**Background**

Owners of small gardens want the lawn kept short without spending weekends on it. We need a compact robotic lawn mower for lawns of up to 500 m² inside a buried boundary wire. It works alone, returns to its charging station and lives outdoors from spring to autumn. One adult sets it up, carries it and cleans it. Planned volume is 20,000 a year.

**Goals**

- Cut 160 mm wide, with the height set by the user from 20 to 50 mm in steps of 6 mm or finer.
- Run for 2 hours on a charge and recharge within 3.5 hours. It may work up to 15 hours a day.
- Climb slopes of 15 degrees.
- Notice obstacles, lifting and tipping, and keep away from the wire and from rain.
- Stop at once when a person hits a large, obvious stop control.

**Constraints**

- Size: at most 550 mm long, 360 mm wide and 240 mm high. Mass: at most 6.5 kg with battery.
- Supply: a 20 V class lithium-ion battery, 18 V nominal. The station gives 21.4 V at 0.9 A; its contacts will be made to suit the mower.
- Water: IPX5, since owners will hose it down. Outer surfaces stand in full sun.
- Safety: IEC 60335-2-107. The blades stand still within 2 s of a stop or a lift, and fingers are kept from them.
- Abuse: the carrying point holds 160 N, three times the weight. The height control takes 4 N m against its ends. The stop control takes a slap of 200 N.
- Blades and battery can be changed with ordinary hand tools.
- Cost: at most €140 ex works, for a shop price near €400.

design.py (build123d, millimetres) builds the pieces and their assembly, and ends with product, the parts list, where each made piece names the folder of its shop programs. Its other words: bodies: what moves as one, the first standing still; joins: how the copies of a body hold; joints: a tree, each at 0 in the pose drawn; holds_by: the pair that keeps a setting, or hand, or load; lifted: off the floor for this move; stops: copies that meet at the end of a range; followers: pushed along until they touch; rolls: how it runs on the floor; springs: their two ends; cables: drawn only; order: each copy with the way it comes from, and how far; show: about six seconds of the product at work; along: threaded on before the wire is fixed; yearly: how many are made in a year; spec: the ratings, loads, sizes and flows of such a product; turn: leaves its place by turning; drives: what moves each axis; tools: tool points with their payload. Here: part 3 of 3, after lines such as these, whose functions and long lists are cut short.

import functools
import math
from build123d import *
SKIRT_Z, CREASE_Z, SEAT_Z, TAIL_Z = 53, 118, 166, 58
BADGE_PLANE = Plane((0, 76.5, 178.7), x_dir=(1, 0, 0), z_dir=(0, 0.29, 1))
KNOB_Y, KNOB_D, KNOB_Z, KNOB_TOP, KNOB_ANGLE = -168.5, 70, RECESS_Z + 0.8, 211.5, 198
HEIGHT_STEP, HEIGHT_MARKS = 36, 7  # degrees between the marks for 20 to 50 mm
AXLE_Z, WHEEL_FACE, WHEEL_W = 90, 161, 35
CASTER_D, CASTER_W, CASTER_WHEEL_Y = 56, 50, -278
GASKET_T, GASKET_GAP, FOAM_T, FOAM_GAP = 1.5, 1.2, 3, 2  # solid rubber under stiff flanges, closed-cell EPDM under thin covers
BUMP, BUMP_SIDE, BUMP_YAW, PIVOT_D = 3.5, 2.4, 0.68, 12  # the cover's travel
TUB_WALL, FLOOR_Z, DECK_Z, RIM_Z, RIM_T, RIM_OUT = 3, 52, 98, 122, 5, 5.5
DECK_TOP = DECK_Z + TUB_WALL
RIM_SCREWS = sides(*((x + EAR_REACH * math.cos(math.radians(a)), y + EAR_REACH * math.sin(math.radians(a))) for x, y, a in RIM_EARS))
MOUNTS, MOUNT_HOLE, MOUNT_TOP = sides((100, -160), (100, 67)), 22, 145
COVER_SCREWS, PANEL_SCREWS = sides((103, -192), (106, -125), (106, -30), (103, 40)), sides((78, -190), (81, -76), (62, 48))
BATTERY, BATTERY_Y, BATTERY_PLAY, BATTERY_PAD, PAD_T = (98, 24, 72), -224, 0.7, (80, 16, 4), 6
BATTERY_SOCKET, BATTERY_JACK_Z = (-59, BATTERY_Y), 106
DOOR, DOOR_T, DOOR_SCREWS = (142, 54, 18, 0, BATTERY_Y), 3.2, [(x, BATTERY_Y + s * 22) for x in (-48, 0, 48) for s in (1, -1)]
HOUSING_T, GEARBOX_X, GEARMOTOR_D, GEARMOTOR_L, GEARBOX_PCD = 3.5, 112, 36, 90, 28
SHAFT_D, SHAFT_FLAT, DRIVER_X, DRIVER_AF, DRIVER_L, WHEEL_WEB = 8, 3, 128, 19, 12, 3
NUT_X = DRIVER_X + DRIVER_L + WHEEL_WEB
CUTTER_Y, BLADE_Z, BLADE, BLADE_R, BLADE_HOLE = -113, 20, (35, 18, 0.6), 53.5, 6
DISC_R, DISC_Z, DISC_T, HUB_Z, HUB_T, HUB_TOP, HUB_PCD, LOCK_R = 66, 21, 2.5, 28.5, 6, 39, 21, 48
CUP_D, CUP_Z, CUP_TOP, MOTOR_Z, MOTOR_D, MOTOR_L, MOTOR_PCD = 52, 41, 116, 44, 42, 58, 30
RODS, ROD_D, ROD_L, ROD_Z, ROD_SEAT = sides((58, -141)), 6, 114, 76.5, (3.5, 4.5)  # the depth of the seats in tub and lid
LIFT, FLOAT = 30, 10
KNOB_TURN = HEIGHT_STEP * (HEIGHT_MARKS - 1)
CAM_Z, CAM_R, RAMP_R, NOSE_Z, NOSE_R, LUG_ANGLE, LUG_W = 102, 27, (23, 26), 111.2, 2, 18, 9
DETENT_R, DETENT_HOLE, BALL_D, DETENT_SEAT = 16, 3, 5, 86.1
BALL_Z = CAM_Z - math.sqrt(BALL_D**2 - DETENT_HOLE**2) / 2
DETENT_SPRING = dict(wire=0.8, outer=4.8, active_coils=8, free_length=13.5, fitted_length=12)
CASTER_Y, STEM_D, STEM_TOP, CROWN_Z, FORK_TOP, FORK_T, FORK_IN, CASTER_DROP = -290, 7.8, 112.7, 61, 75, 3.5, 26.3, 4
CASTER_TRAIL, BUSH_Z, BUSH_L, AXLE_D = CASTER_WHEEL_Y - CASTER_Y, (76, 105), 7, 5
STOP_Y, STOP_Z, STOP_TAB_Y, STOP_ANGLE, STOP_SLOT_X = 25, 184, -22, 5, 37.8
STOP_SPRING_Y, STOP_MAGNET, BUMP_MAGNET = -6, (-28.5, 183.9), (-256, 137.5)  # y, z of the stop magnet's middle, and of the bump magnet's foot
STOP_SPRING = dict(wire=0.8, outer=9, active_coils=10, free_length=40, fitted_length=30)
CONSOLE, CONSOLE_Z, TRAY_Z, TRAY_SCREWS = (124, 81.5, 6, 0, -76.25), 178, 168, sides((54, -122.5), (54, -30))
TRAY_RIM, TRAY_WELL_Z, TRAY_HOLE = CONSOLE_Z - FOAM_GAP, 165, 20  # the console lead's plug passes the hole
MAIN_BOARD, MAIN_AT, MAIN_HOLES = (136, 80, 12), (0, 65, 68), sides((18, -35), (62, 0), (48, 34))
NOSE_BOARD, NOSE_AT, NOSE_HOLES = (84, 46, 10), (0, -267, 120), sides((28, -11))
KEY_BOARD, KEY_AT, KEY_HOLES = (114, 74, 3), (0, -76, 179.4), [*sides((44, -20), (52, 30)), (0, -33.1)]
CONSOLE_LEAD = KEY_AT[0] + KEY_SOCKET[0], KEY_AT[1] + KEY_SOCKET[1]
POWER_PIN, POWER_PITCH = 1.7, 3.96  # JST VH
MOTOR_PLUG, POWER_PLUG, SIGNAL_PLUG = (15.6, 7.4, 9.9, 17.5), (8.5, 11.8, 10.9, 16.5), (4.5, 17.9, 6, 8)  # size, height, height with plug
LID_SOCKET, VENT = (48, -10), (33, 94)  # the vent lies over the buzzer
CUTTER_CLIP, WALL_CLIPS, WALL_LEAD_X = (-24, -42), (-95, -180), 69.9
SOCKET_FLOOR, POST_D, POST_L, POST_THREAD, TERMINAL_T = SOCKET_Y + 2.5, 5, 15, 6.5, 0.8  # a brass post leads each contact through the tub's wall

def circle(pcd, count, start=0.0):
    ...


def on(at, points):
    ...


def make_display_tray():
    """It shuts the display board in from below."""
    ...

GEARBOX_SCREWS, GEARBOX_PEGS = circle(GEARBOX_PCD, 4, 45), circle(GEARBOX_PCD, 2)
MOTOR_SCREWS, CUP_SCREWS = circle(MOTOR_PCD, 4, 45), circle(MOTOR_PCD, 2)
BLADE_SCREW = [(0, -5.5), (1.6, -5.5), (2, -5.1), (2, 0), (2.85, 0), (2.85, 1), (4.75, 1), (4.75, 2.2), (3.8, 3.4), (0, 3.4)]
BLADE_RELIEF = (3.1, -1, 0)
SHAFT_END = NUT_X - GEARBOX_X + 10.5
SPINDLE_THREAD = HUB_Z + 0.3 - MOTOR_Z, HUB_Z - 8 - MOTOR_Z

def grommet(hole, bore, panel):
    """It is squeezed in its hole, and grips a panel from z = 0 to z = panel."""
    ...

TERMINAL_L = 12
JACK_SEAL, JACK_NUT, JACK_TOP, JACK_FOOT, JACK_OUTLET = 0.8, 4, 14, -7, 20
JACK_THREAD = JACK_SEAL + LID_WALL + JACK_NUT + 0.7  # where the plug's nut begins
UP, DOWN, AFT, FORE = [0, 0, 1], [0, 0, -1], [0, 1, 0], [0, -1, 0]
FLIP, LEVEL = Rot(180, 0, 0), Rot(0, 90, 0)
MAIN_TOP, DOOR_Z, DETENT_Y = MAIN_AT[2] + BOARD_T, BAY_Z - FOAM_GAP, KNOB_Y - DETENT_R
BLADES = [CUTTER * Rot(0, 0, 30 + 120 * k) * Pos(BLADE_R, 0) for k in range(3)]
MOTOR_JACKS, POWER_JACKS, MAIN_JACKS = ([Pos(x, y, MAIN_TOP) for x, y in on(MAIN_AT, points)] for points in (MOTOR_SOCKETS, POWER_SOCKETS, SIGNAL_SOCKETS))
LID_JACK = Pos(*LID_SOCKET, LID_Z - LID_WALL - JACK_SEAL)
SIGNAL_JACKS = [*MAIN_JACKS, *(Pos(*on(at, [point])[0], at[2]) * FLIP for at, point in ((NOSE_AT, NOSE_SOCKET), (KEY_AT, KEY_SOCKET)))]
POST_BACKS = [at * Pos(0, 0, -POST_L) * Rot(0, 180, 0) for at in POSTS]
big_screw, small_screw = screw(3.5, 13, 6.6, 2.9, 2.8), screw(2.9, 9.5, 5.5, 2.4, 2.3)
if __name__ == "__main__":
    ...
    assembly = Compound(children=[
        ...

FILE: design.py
        Location() * make_display_tray(),  # Display tray-1
        Pos(*CONSOLE_LEAD, TRAY_WELL_Z) * grommet(TRAY_HOLE, 3.2, 2),  # Tray grommet-1
        *[Pos(x, y, z) * FLIP * small_screw for points, z in ((on(KEY_AT, KEY_HOLES), KEY_AT[2]), (TRAY_SCREWS, TRAY_RIM - 2)) for x, y in points],  # Console screw
    ])


def copies(name, *numbers):
    """The copies from the first number to the last."""
    return [f"{name}-{k}" for k in range(numbers[0], numbers[-1] + 1)]


def one(*names):
    return [f"{name}-1" for name in names]


def made(name, material, finish, **more):
    return {name: {"folder": name.lower().replace(" ", "_"), "material": material, "finish": finish, **more}}


def bought(names, what, **more):
    return {name: {"bought": what, **more} for name in names.split(", ")}


def tapped(d, pitch, points, z0, z1, male=False):
    return [{"male": male, "d": d, "pitch": pitch, "from": [x, y, z0], "to": [x, y, z1]} for x, y in points]


def put(names, way=None, travel=40, **more):
    return {"put": names, **({"from": way, "travel": travel} if way else {}), **more}


def drive_steps(k, out):
    """The bearing is pressed into the housing, the gearmotor slides in after it, and the unit goes into the tub."""
    unit = [
        put([f"Motor housing-{k}"]),
        put([f"Bearing outer ring-{k}", f"Bearing inner ring-{k}"], out, 50),
        put([f"Gearmotor-{k}", f"Gearmotor shaft-{k}"], [-out[0], 0, 0], 90),
        put(copies("Gearbox screw", 4 * k - 3, 4 * k), out),
        put([f"Shaft seal-{k}"], out, 50),
        put([f"Motor gasket-{k}"], [-out[0], 0, 0], 80),
    ]
    return [{"group": f"drive {k}", "steps": unit}, put([f"@drive {k}"], out, 110), put(copies("Housing screw", 4 * k - 3, 4 * k), out)]


def wheel_steps(k, out):
    return [
        {"group": f"wheel {k}", "steps": [put([f"Drive wheel-{k}"]), put([f"Tyre-{k}"], out, 45)]},  # the tyre is moulded on
        put([f"Drive hex-{k}"], out),
        put([f"@wheel {k}"], out, 50),
        *(put([f"{name}-{k}"], out, 25) for name in ("Wheel washer", "Wheel nut", "Hub cap")),
    ]


def plugged(at, size, way=1):
    """Where a lead enters its plug."""
    return [at.position.X, at.position.Y, at.position.Z + way * size[3]]


GREY, BLACK, DULL, RUBBER, SPONGE = "#4b4b4d plastic", "#262627 plastic", "#1f1f20 plastic", "black rubber", "dark grey foam"
LEFT, RIGHT = [1, 0, 0], [-1, 0, 0]
MOTOR_END = GEARBOX_X - GEARMOTOR_L
WHEEL_RPM, CUTTER_RPM = 39, 3200
DRIVE_UNIT = f"brushless motor 36 mm, 18 V 10 W, with Hall sensors and planetary gearbox 120:1, {WHEEL_RPM} rpm, two dowel holes in its face"
CUTTER_UNIT = f"brushless motor 42 mm, 18 V 40 W, {CUTTER_RPM} rpm, with Hall sensors and sealed bearings"

product = {
    "name": "Robotic lawn mower, 20 V, 160 mm cut",
    "yearly": 20000,
    "pieces": {
        **made("Shell", "ASA", GREY), **made("Handle cover", "ASA", GREY), **made("Top panel", "ASA", "#303031 plastic"),
        **made("Stop button", "ASA", "#e8142d plastic"), **made("Height knob", "ASA", BLACK), **made("Knob cap", "TPE", BLACK),
        **made("Keypad film", "PET", BLACK), **made("Display window", "PC", "#18181a plastic"), **made("Key mat", "silicone", BLACK),
        **made("Badge", "PC", "#0a4a94 plastic"), **made("Rain holder", "ASA", BLACK), **made("Rain pin", "stainless steel 304", "stainless steel"),
        **made("Display tray", "ABS", DULL), **made("Tray gasket", "foam", SPONGE), **made("Cover mount", "rubber EPDM", RUBBER),
        **made("Stop spring", "stainless steel 304", "stainless steel"), **made("Detent spring", "stainless steel 304", "stainless steel"),
        **made("Chassis tub", "ABS", DULL), **made("Chassis lid", "ABS", DULL), **made("Rim seal", "silicone", "grey rubber"),
        **made("Battery door", "ABS", DULL), **made("Door gasket", "foam", SPONGE), **made("Battery pad", "foam", SPONGE),
        **made("Charge socket", "ASA", BLACK), **made("Charge contact", "phosphor bronze", "nickel"),
        **made("Motor housing", "PA6-GF30", DULL), **made("Motor gasket", "rubber EPDM", RUBBER), **made("Drive hex", "sintered stainless steel", "stainless steel"),
        **made("Drive wheel", "PP", BLACK), **made("Tyre", "TPE", BLACK), **made("Hub cap", "PP", BLACK),
        **made("Caster half", "PP", DULL), **made("Caster fork", "PA6-GF30", DULL), **made("Caster holder", "PA6-GF30", DULL),
        **made("Caster stem", "stainless steel 304", "stainless steel"), **made("Caster axle", "stainless steel 304", "stainless steel"),
        **made("Height cam", "acetal (POM)", "white plastic"), **made("Motor cup", "PA6-GF30", DULL), **made("Guide bush", "acetal (POM)", "white plastic"), **made("Blade guard", "PP-GF30", DULL),
        **made("Bellows", "rubber EPDM", RUBBER), **made("Blade disc", "PA6-GF30", DULL), **made("Blade", "stainless steel 420", "stainless steel"),
        **made("Cutter hub", "sintered stainless steel", "stainless steel", threads=tapped(4, 0.7, circle(HUB_PCD, 3, 90), HUB_Z, HUB_Z + HUB_T)),
        **made("Blade screw", "bolt steel 23MnB4", "zinc steel", threads=tapped(4, 0.7, [(0, 0)], BLADE_SCREW[0][1], BLADE_RELIEF[1], True)),
        **made("Main board", "FR4", "green"), **made("Nose board", "FR4", "green"), **made("Display board", "FR4", "green"),
        **bought("Lid screw, Door screw, Housing screw, Holder screw, Cover screw, Mount screw, Knob screw", "TAPPING 3.5x13", finish="stainless steel"),
        **bought("Board screw, Console screw", "TAPPING 2.9x9.5", finish="stainless steel"),
        **bought("Motor screw", "ISO7045 M3x10 with locking patch", finish="stainless steel"), **bought("Cup screw", "ISO7045 M3x8 with locking patch", finish="stainless steel"),
        **bought("Gearbox screw", "ISO7045 M3x8 sealing screw, with an O-ring in a groove under its head, and locking patch", finish="stainless steel"),
        **bought("Contact screw, Terminal screw", "ISO7045 M3x6", finish="stainless steel"),
        **bought("Contact post", "knurled brass spacer 5 x 15, blind M3 at both ends", material="brass C360", finish="nickel", threads=[*tapped(3, 0.5, [(0, 0)], 0, -POST_THREAD), *tapped(3, 0.5, [(0, 0)], -POST_L, POST_THREAD - POST_L)]),
        **bought("Ring terminal", "ring terminal M3, 0.5 to 1 mm2, crimped on its lead", material="copper", finish="nickel", grams=0.5),
        **bought("Rain contact", "spring contact pin 2 x 6.5, 1.4 stroke, 0.6 N, gold plated", material="brass C360", finish="brass", grams=0.1),
        **bought("Disc screw", "ISO7045 M4x8 with locking patch", finish="stainless steel"), **bought("Blade insert", "INSERT M4x6"),
        **bought("Wheel nut", "ISO7040 M6"), **bought("Wheel washer", "ISO7089 M6"), **bought("Hub nut", "ISO7040 M5", finish="stainless steel"), **bought("Hub washer", "ISO7089 M5", finish="stainless steel"),
        **bought("Mount washer", "wide washer ISO 7093 M4", material="stainless steel 304", finish="stainless steel"),
        **bought("Bearing outer ring, Bearing inner ring", "BEARING 688"),
        **bought("Shaft seal", "radial shaft seal 8 x 16 x 5 NBR", material="rubber NBR", finish=RUBBER, grams=2),
        **bought("Caster bush", "flanged plain bearing 8 x 10 x 7.5", material="acetal (POM)", finish="grey plastic", grams=1),
        **bought("Stem clip", "DIN6799 7"), **bought("Axle clip", "DIN6799 4", finish="stainless steel"), **bought("Guide rod", f"ground shaft {ROD_D} h8 x {ROD_L}, chamfered", material="stainless steel 304", finish="stainless steel"),
        **bought("Neck O-ring", "ORING 15x2"), **bought("Motor O-ring", "ORING 36x1.5"), **bought("Detent ball", "BALL 5"), **bought("Magnet", "MAGNET 10x5"), **bought("Lift magnet", "MAGNET 6x3"),
        **bought("Bellows tie", "cable tie 3.6 x 250", material="PA6", finish=DULL, grams=1, flexible=True),
        **bought("Lid socket", "sealed panel socket M8, rear mounting, 8 pins, 1.5 A, IP67, with lead", material="brass C360", finish="nickel", grams=8, threads=tapped(8, 1, [(0, 0)], 0, JACK_TOP, True)),
        **bought("Lid plug", "angled plug M8, 8 pins, 1.5 A, IP67, moulded on its lead", material="PA6", finish=DULL, grams=7, threads=tapped(8, 1, [(0, 0)], JACK_THREAD, JACK_TOP)),  # only its coupling nut turns
        **bought("Socket washer", "sealing washer M8 NBR", material="rubber NBR", finish=RUBBER), **bought("Socket nut", "ISO4035 M8x1"),
        **bought("Tray grommet", "slit cable-entry grommet for a 20 hole and a 3.5 lead", material="rubber EPDM", finish=RUBBER, grams=2),
        **bought("Vent", "membrane vent in a rubber plug 12", material="rubber EPDM", finish=RUBBER, grams=1),
        **bought("Battery", "lithium-ion battery pack 5S1P 18650, 18 V (20 V max) 2.0 Ah 36 Wh, with protection and thermistor", material="ABS", finish="blue plastic", grams=370),
        **bought("Gearmotor", DRIVE_UNIT, material="steel C45", finish="zinc steel", grams=405, threads=tapped(3, 0.5, GEARBOX_SCREWS, 0, -7)),
        **bought("Gearmotor shaft", DRIVE_UNIT, material="stainless steel 420", finish="stainless steel", grams=19, threads=tapped(6, 1, [(0, 0)], NUT_X - GEARBOX_X, SHAFT_END, True)),
        **bought("Cutter motor", CUTTER_UNIT, material="steel C45", finish="zinc steel", grams=380, threads=tapped(3, 0.5, MOTOR_SCREWS + CUP_SCREWS, 0, 7)),
        **bought("Cutter shaft", CUTTER_UNIT, material="stainless steel 420", finish="stainless steel", grams=21, threads=tapped(5, 0.8, [(0, 0)], *SPINDLE_THREAD, True)),
        **bought("Motor socket", "header Micro-Fit 3.0, 8 pins, 5 A", material="PA6", finish=DULL, grams=2), **bought("Motor plug", "plug Micro-Fit 3.0, 8 pins, 5 A", material="PA6", finish="white plastic", grams=2),
        **bought("Power socket", "header JST VH, 3 pins, 10 A", material="PA6", finish="white plastic", grams=1), **bought("Power plug", "plug JST VH, 3 pins, 10 A", material="PA6", finish="white plastic", grams=1),
        **bought("Battery socket", "snap-in panel socket, 3 pins, 10 A, keyed, on its lead", material="PA6", finish="white plastic", grams=2), **bought("Battery plug", "latching plug, 3 pins, 10 A, keyed", material="PA6", finish="white plastic", grams=1),
        **bought("Tilt sensor", "accelerometer, 3 axes, LGA 3 x 3 x 1", material="FR4", finish=DULL, grams=0.1),
        **bought("Signal socket", "header JST PH, 8 pins, 2 A", material="PA6", finish="white plastic", grams=0.5), **bought("Signal plug", "plug JST PH, 8 pins, 2 A", material="PA6", finish="white plastic", grams=0.5),
    },
    "bodies": {
        "chassis": one("Chassis tub"),
        **{f"{hand} wheel": [f"{name}-{k}" for name in ("Gearmotor shaft", "Bearing inner ring", "Drive hex", "Drive wheel", "Tyre", "Wheel washer", "Wheel nut", "Hub cap")] for k, hand in ((1, "left"), (2, "right"))},
        "caster": one("Caster stem", "Caster fork", "Stem clip", "Lift magnet", "Caster axle", "Axle clip"),
        "caster wheel": copies("Caster half", 1, 2),
        "knob": one("Height cam", "Height knob", "Knob screw", "Knob cap"),
        "detent": one("Detent ball"),
        "carrier": [*one("Motor cup", "Motor O-ring", "Cutter motor", "Blade guard"), *copies("Motor screw", 1, 4), *copies("Cup screw", 1, 2), *copies("Guide bush", 1, 4)],
        "disc": [*one("Cutter shaft", "Cutter hub", "Blade disc", "Hub washer", "Hub nut"), *(c for name in ("Disc screw", "Blade insert", "Blade screw") for c in copies(name, 1, 3))],
        **{f"blade {k}": [f"Blade-{k}"] for k in (1, 2, 3)},
        "cover": [
            *one("Shell", "Handle cover", "Top panel", "Magnet", "Badge", "Stop spring", "Keypad film", "Display window", "Key mat", "Rain holder", "Tray gasket", "Display tray", "Tray grommet", "Display board"),
            *copies("Cover screw", 1, 14), *copies("Mount washer", 1, 4), *copies("Mount screw", 1, 4), *copies("Rain pin", 1, 2), *copies("Rain contact", 1, 2), *copies("Console screw", 1, 9), "Signal socket-4", "Signal plug-4",
        ],
        "button": ["Stop button-1", "Magnet-2"],
    },
    "joins": [
        *([f"{a}-{k}", f"{b}-{k}", how] for k in (1, 2) for a, b, how in (
            ("Bearing outer ring", "Motor housing", "press"), ("Shaft seal", "Motor housing", "press"), ("Bearing inner ring", "Gearmotor shaft", "glue"),  # retaining compound
            ("Tyre", "Drive wheel", "overmould"), ("Hub cap", "Drive wheel", "snap"))),
        *([c, "Caster holder-1", "press"] for c in copies("Caster bush", 1, 2)),  # their flanges are caught between the fork and the clip
        *([c, "Motor cup-1", "press"] for c in copies("Guide bush", 1, 4)),
        *([c, "Chassis tub-1", "press"] for c in copies("Contact post", 1, 2)),  # melted in, which seals them
        *([c, "Display board-1", "solder"] for c in copies("Rain contact", 1, 2)),
        ["Battery socket-1", "Chassis tub-1", "snap"], ["Battery plug-1", "Battery socket-1", "press"],
        *([c, "Blade disc-1", "press"] for c in copies("Blade insert", 1, 3)),  # knurled, and melted in
        *([f"Blade screw-{k}", f"Blade insert-{k}", "glue"] for k in (1, 2, 3)),  # a thread locker that a key undoes
        *([c, holder, how] for c in copies("Rain pin", 1, 2) for holder, how in (("Rain holder-1", "press"), ("Top panel-1", "glue"))),  # the glue seals their holes
        ["Caster stem-1", "Caster fork-1", "press"], ["Lift magnet-1", "Caster stem-1", "glue"],
        ["Caster half-1", "Caster half-2", "weld"],
        ["Knob cap-1", "Height knob-1", "snap"], ["Battery pad-1", "Chassis lid-1", "glue"], ["Door gasket-1", "Battery door-1", "glue"],
        ["Bellows tie-1", "Bellows-1", "tie"], ["Bellows-1", "Chassis tub-1", "clamp"],
        ["Magnet-1", "Shell-1", "glue"], ["Magnet-2", "Stop button-1", "glue"], ["Badge-1", "Handle cover-1", "glue"],
        ["Keypad film-1", "Top panel-1", "glue"], ["Display window-1", "Top panel-1", "glue"],
        *([f"{kind} plug-{k}", f"{kind} socket-{k}", "press"] for kind, count in (("Motor", 3), ("Power", 2), ("Signal", 4)) for k in range(1, count + 1)),  # they latch
        *([c, "Main board-1", "solder"] for c in (*copies("Motor socket", 1, 3), *copies("Power socket", 1, 2), *copies("Signal socket", 1, 2))),
        ["Tilt sensor-1", "Main board-1", "solder"], ["Signal socket-3", "Nose board-1", "solder"], ["Signal socket-4", "Display board-1", "solder"],
    ],
    "joints": [
        *({"name": f"{hand} drive", "type": "hinge", "on": "chassis", "moves": f"{hand} wheel", "at": [s * DRIVER_X, 0, AXLE_Z], "axis": LEFT} for s, hand in ((1, "left"), (-1, "right"))),
        {"name": "swivel", "type": "turn-slide", "on": "chassis", "moves": "caster", "at": [0, CASTER_Y, BUSH_Z[0]], "axis": UP, "range": {"slide": [-CASTER_DROP, 0], "turn": [-180, 180]}, "holds_by": "load", "lifted": True},  # it turns without end
        {"name": "caster roll", "type": "hinge", "on": "caster", "moves": "caster wheel", "at": [0, CASTER_WHEEL_Y, CASTER_D / 2], "axis": LEFT},
        {"name": "height", "type": "hinge", "on": "chassis", "moves": "knob", "at": [0, KNOB_Y, CAM_Z], "axis": UP, "range": [-KNOB_TURN, 0], "holds_by": ["Detent ball-1", "Height cam-1"]},
        {"name": "click", "type": "slide", "on": "chassis", "moves": "detent", "at": [0, DETENT_Y, BALL_Z], "axis": UP, "range": [-1, 0]},
        {"name": "lift", "type": "slide", "on": "chassis", "moves": "carrier", "at": [0, RODS[0][1], NOSE_Z], "axis": UP, "range": [0, LIFT + FLOAT]},
        {"name": "spindle", "type": "hinge", "on": "carrier", "moves": "disc", "at": [0, CUTTER_Y, MOTOR_Z], "axis": UP},
        *({"name": f"blade pivot {k}", "type": "hinge", "on": "disc", "moves": f"blade {k}", "at": [at.position.X, at.position.Y, BLADE_Z], "axis": UP} for k, at in enumerate(BLADES, 1)),
        {"name": "bump", "type": "turn-slide", "on": "chassis", "moves": "cover", "at": [0, 0, MOUNT_TOP], "axis": AFT, "about": UP, "range": {"slide": [-BUMP, BUMP], "turn": [-BUMP_YAW, BUMP_YAW]}, "holds_by": ["Cover mount-1", "Shell-1"]},  # all four mounts centre it, at 13 N a mm
        {"name": "stop", "type": "hinge", "on": "cover", "moves": "button", "at": [0, STOP_Y, STOP_Z], "axis": LEFT, "range": [0, STOP_ANGLE]},
    ],
    "stops": [
        *({"joint": "height", "at": at, "between": ["Height cam-1", "Chassis tub-1"]} for at in (0, -KNOB_TURN)),
        {"joint": "lift", "at": LIFT + FLOAT, "between": ["Guide bush-3", "Chassis lid-1"]},
        *({"joint": "bump.slide", "at": at, "between": ["Shell-1", "Chassis lid-1"]} for at in (-BUMP, BUMP)),
        {"joint": "stop", "at": 0, "between": ["Stop button-1", "Top panel-1"]}, {"joint": "stop", "at": STOP_ANGLE, "between": ["Stop button-1", "Shell-1"]},
        {"joint": "swivel.slide", "at": 0, "between": ["Caster fork-1", "Caster bush-1"]}, {"joint": "swivel.slide", "at": -CASTER_DROP, "between": ["Stem clip-1", "Caster bush-2"]},
    ],
    "followers": [{"joint": "lift", "between": ["Motor cup-1", "Height cam-1"], "toward": -1}, {"joint": "click", "between": ["Detent ball-1", "Height cam-1"], "toward": 1}],
    "springs": [
        {"copy": "Detent spring-1", "from": ["chassis", [0, DETENT_Y, DETENT_SEAT]], "to": ["detent", [0, DETENT_Y, DETENT_SEAT + DETENT_SPRING["fitted_length"]]]},
        {"copy": "Stop spring-1", "from": ["cover", [0, STOP_SPRING_Y, SEAT_Z]], "to": ["button", [0, STOP_SPRING_Y, SEAT_Z + STOP_SPRING["fitted_length"]]]},
        *({"copy": f"Cover mount-{k}", "from": ["chassis", [x, y, RIM_Z]], "to": ["cover", [x, y, MOUNT_TOP]]} for k, (x, y) in enumerate(MOUNTS, 1)),
        {"copy": "Bellows-1", "from": ["carrier", [0, CUTTER_Y, CUP_Z - GASKET_T]], "to": ["chassis", [0, CUTTER_Y, DECK_Z]]},  # a seal that folds with about 3 N; weight brings the carrier down
    ],
    "rolls": {"along": FORE, "wheels": [["left drive", "Tyre-1"], ["right drive", "Tyre-2"], ["caster roll", "Caster half-1", "Caster half-2"]]},
    "drives": [
        *({"joint": f"{hand} drive", "by": [f"Gearmotor-{k}", f"Gearmotor shaft-{k}"], "rated": 1.5, "peak": 4.5, "speed": 6 * WHEEL_RPM, "brake": False} for k, hand in ((1, "left"), (2, "right"))),
        {"joint": "spindle", "by": ["Cutter motor-1", "Cutter shaft-1"], "rated": 0.07, "peak": 0.1, "speed": 6 * CUTTER_RPM, "brake": False},
    ],
    "tools": [{"on": "Blade disc-1", "at": [0, CUTTER_Y, BLADE_Z], "payload_kg": 0}],
    # Rails: 18 V (21 V full), 7 A peak, from the battery by its plug, the socket in the bay and a 3-core lead to J1, the 10 A fuse and the main switch, a transistor;
    # 5 V, 0.5 A, from the step-down converter, which the pack or the station feeds; 3.3 V, 0.15 A, from the regulator. The power key turns the main switch on, and the processor holds it.
    # Charge: 21.4 V, 0.9 A, from the station by the contacts, their posts and ring terminals to J2, then through a diode, the charge switch and a shunt to the fuse.
    # The switch is off unless the processor holds it on: between 0 and 45 C, until the pack has 21.0 V.
    # Left and right motor: a three-phase bridge each (2.5 A peak) with a shunt, limited to the current that gives 1.5 N m at the wheel, about 0.6 A; an 8-core lead to J3, J4 carries the phases and the Hall sensors.
    # At standstill both bridges keep the windings shorted.
    # Cutter motor: a controller with six 35 A transistors and a shunt, limited to 3 A; an 8-core lead to J5. Shorted, it gives 13 A at first and stops the disc in 0.6 s.
    # Boundary coils, two bump sensors, and the lift sensors of caster and cover: nose board, 8-core lead to J6. Wheels that run without load count as lifted too.
    # Tilt sensor: an accelerometer on the main board; 30 degrees held for 0.3 s stops the cutter.
    # Keys, display, rain pins (by spring contacts) and both stop sensors: display board, 8-core lead through the lid's plug to J7.
    # The stop button's magnet passes two Hall latches. Either clears a flip-flop, which cuts all three motors and shorts their windings without the processor, until the start keys arm it again.
    "cables": [
        *({"d": 4, "finish": RUBBER, "through": [
            ["chassis", [s * MOTOR_END, 0, AXLE_Z], [-s, 0, 0]], ["chassis", [s * 7, 0, 105], UP], ["chassis", [s * 18, 15, 121], [s * 0.7, 1, 0]], ["chassis", [s * 31, 31, 103], DOWN], ["chassis", plugged(at, MOTOR_PLUG), DOWN]]}
          for s, at in zip((1, -1), MOTOR_JACKS)),
        {"d": 4, "finish": RUBBER, "through": [
            ["carrier", [0, CUTTER_Y + MOTOR_D / 2, MOTOR_Z + MOTOR_L + 2.5], AFT], ["carrier", [0, CUTTER_Y + 32, MOTOR_Z + MOTOR_L + 3], AFT],
            ["chassis", [-22, -72, 116], [-1, -0.3, 0]], ["chassis", [-40, -62, 108], [0.2, 1, -0.2]], ["chassis", [*CUTTER_CLIP, DECK_TOP + 4], AFT], ["chassis", [-2, -14, 112], [0.3, 1, 0]],
            ["chassis", [0, 14, 110], [0, 1, -0.2]], ["chassis", plugged(MOTOR_JACKS[2], MOTOR_PLUG), DOWN]]},
        *({"d": 1.6, "finish": colour, "through": [  # the pack's three wires, which are unplugged before it is drawn out
            ["chassis", [-BATTERY[0] / 2, BATTERY_Y + y, DOOR_Z + 3], RIGHT], ["chassis", [BATTERY_SOCKET[0], BATTERY_Y + y, BATTERY_JACK_Z - POWER_PLUG[3]], UP]]}
          for y, colour in ((-POWER_PITCH, "red rubber"), (0, RUBBER), (POWER_PITCH, "yellow rubber"))),
        {"d": 4.4, "finish": RUBBER, "through": [
            ["chassis", [*BATTERY_SOCKET, BATTERY_JACK_Z], UP], ["chassis", [-62, -208, 121], AFT], *(["chassis", [-WALL_LEAD_X, y, DECK_TOP + 5], AFT] for y in reversed(WALL_CLIPS)),
            ["chassis", [-64, -20, 114], AFT], ["chassis", [-62, 24, 113], [0, 1, -0.1]], ["chassis", plugged(POWER_JACKS[0], POWER_PLUG), DOWN]]},
        *({"d": 2, "finish": colour, "through": [
            ["chassis", list((at * Pos(0, -TERMINAL_L, 1.4)).position), DOWN], ["chassis", [at.position.X - 10, 100, 89], [-1, -0.6, 0]], ["chassis", [-50, 83, 98], RIGHT], ["chassis", plugged(POWER_JACKS[1], POWER_PLUG), DOWN]]}
          for colour, at in zip(("red rubber", RUBBER), POST_BACKS)),
        {"d": 3.5, "finish": "grey rubber", "through": [
            ["chassis", plugged(SIGNAL_JACKS[0], SIGNAL_PLUG), UP], ["chassis", [62, 24, 113], [0, -1, 0.1]], ["chassis", [64, -20, 114], FORE], *(["chassis", [WALL_LEAD_X, y, DECK_TOP + 4], FORE] for y in WALL_CLIPS),
            ["chassis", [58, -238, DECK_TOP + 3], [-0.4, -1, 0]], ["chassis", [14, -264, DECK_TOP + 2], [-1, -0.3, 0]], ["chassis", plugged(SIGNAL_JACKS[2], SIGNAL_PLUG, -1), UP]]},
        {"d": 3.5, "finish": "grey rubber", "through": [  # 330 long: it is plugged in while the lid is held 130 above the tub
            ["chassis", plugged(SIGNAL_JACKS[1], SIGNAL_PLUG), UP], ["chassis", [44, 92, 118], [-1, 0.2, 0.1]], ["chassis", [-20, 92, 122], RIGHT], ["chassis", [-44, 68, 122], FORE], ["chassis", [-20, 46, 122], LEFT],
            ["chassis", [30, 44, 120], LEFT], ["chassis", [48, 24, 115], [0, -1, -0.1]], ["chassis", [48, 3, 112], FORE], ["chassis", [*LID_SOCKET, LID_JACK.position.Z + JACK_FOOT], UP]]},
        {"d": 3.5, "finish": "grey rubber", "through": [  # its loop lets the cover be lifted until the plug is reached
            ["chassis", [LID_SOCKET[0], LID_SOCKET[1] + 20, LID_JACK.position.Z + JACK_OUTLET], AFT], ["chassis", [58, 50, 142], AFT], ["chassis", [40, 72, 139], RIGHT], ["chassis", [22, 50, 139], FORE],
            ["chassis", [26, -16, 139], FORE], ["chassis", [42, -46, 141], [0.3, -1, 0.2]], ["cover", [*CONSOLE_LEAD, TRAY_WELL_Z - 4], UP], ["cover", plugged(SIGNAL_JACKS[3], SIGNAL_PLUG, -1), UP]]},
    ],
    "order": [
        put(one("Chassis tub")),
        put(copies("Cover mount", 1, 4), UP), put(one("Battery socket"), UP),
        put(copies("Contact post", 1, 2), AFT, 20), put(copies("Ring terminal", 1, 2), FORE, 15), put(copies("Terminal screw", 1, 2), FORE, 15),
        put(one("Charge socket"), AFT), put(copies("Charge contact", 1, 2), AFT), put(copies("Contact screw", 1, 2), AFT),
        *drive_steps(1, LEFT), *drive_steps(2, RIGHT),
        {"group": "holder", "steps": [put(one("Caster holder")), put(["Caster bush-1"], DOWN), put(["Caster bush-2"], UP)]},
        {"group": "caster wheel", "steps": [put(["Caster half-1"]), put(["Caster half-2"], RIGHT, 20)]},
        {"group": "caster", "steps": [
            put(one("Caster fork")), put(one("Caster stem"), DOWN, 100), put(one("Lift magnet"), UP, 10),
            put(["@caster wheel"], DOWN, 60), put(one("Caster axle"), RIGHT, 70), put(one("Axle clip"), UP, 12), put(["@holder"], UP, 50), put(one("Stem clip"), RIGHT, 14)]},
        put(["@caster"], DOWN, 70), put(copies("Holder screw", 1, 2), DOWN, 15),

        {"group": "main board", "steps": [put(one("Main board")), put(one("Tilt sensor"), UP, 15), put([*copies("Motor socket", 1, 3), *copies("Power socket", 1, 2), *copies("Signal socket", 1, 2)], UP, 15)]},
        {"group": "nose board", "steps": [put(one("Nose board")), put(["Signal socket-3"], DOWN, 15), put(["Signal plug-3"], DOWN, 15)]},
        put(["@main board"], UP, 70), put(["@nose board"], UP), put(copies("Board screw", 1, len(MAIN_HOLES + NOSE_HOLES)), UP, 70),
        # The tub stays upright until the lid is on: the ball lies in its pocket, the cam stands on its spigot, and the carrier's sleeves hold the rods
        put(one("Detent spring"), UP), put(one("Detent ball"), UP), put(one("Height cam"), UP),
        {"group": "carrier", "steps": [
            put(one("Motor cup")), put(copies("Guide bush", 1, 2), DOWN, 15), put(copies("Guide bush", 3, 4), UP, 15),
            put(one("Motor O-ring"), UP, 80), put(one("Cutter motor", "Cutter shaft"), UP, 100), put(copies("Cup screw", 1, 2), DOWN, 15)]},
        put(["@carrier"], UP, 185), put(copies("Guide rod", 1, 2), UP, 80),
        put([*copies("Motor plug", 1, 3), *copies("Power plug", 1, 2), "Signal plug-1"], UP, 60),
        put(one("Rim seal"), UP, 90), put(one("Neck O-ring"), UP),
        {"group": "lid", "steps": [
            put(one("Chassis lid")), put(one("Vent"), UP, 15), put(one("Socket washer", "Battery pad"), DOWN, 45), put(one("Lid socket"), DOWN, 30), put(one("Socket nut"), UP, 15)]},
        put(["Signal plug-2"], UP, 60), put(["@lid"], UP, 90), put(copies("Lid screw", 1, len(RIM_SCREWS)), UP),
        # The closed chassis is turned over for the cutter
        put(one("Bellows"), DOWN, 70), put(one("Bellows tie"), in_place="tied"),
        put(one("Blade guard"), DOWN), put(copies("Motor screw", 1, 4), DOWN),
        put(one("Cutter hub"), DOWN), put(one("Hub washer"), DOWN), put(one("Hub nut"), DOWN),
        {"group": "disc", "steps": [put(one("Blade disc")), *(put(copies(name, 1, 3), DOWN, 15) for name in ("Blade insert", "Blade", "Blade screw"))]},
        put(["@disc"], DOWN), put(copies("Disc screw", 1, 3), DOWN),
        {"group": "display board", "steps": [put(one("Display board")), put(["Signal socket-4"], DOWN, 15), put(copies("Rain contact", 1, 2), UP, 15)]},
        {"group": "shell", "steps": [
            put(one("Shell")), put(["Magnet-1"], DOWN), put(one("Handle cover"), UP, 60), put(copies("Cover screw", 1, len(COVER_SCREWS)), DOWN), put(one("Badge"), list(BADGE_PLANE.z_dir), 15)]},
        {"group": "cover", "steps": [  # it is built face down in a nest, where the button lies in its slots and the spring stands on its peg
            put(one("Top panel")), put(one("Display window"), UP, 15), put(one("Keypad film"), UP, 15), put(one("Rain holder"), UP, 15), put(copies("Rain pin", 1, 2), UP, 20),
            put(one("Key mat"), DOWN), put(["@display board"], DOWN), put(copies("Console screw", 1, 5), DOWN),
            put(one("Tray gasket"), DOWN), put(one("Display tray"), DOWN), put(copies("Console screw", 6, 9), DOWN), put(["Signal plug-4"], DOWN), put(one("Tray grommet"), DOWN),
            put(one("Stop button"), DOWN, 50), put(["Magnet-2"], DOWN), put(one("Stop spring"), DOWN),
            put(["@shell"], DOWN, 60), put(copies("Cover screw", len(COVER_SCREWS) + 1, len(COVER_SCREWS + PANEL_SCREWS)), DOWN)]},
        put(one("Lid plug"), UP, 15), put(["@cover"], UP, 160), put(copies("Mount washer", 1, 4), DOWN), put(copies("Mount screw", 1, 4), DOWN),
        put(one("Height knob"), UP), put(one("Knob screw"), UP), put(one("Knob cap"), UP),
        *wheel_steps(1, LEFT), *wheel_steps(2, RIGHT),
        put(one("Battery"), DOWN, 80), put(one("Battery plug"), DOWN),
        {"group": "door", "steps": [put(one("Battery door")), put(one("Door gasket"), UP, 10)]}, put(["@door"], DOWN), put(copies("Door screw", 1, len(DOOR_SCREWS)), DOWN),
    ],
    "show": [
        {"move": {"height": -KNOB_TURN}, "seconds": 1.2},
        {"move": {"height": -2 * HEIGHT_STEP}, "seconds": 0.7},
        {"move": {"roll": 400, "spindle": 2880}, "seconds": 2.2, "steady": True},
        {"move": {"bump.slide": BUMP, "spindle": 3240}, "seconds": 0.3},
        {"move": {"bump.slide": 0, "roll": 200, "swivel.turn": 180, "spindle": 4680}, "seconds": 1.2},
        {"move": {"stop": STOP_ANGLE}, "seconds": 0.3},
        {"move": {"stop": 0}, "seconds": 0.3},
    ],
    "spec": {
        "size": [322, 496, 212], "grams": 5500, "volts": 18, "watts": 18, "ip": 5, "run_hours": 2,
        "work": [{"drive": "height", "by": "hand", "out": "lift", "travel": LIFT, "newtons": 9}],
        "loads": [
            {"joint": "height", "newton_metres": 4},  # a hand's full force against the knob's stops
            {"joint": "stop", "newtons": 200},  # a slap: the button lands on the shell's four posts, and its magnet touches nothing
            {"on": "Handle cover-1", "newtons": 160, "way": FORE, "at": [0, -315, 185]},  # three times the weight, carried by the handle
        ],
    },
}
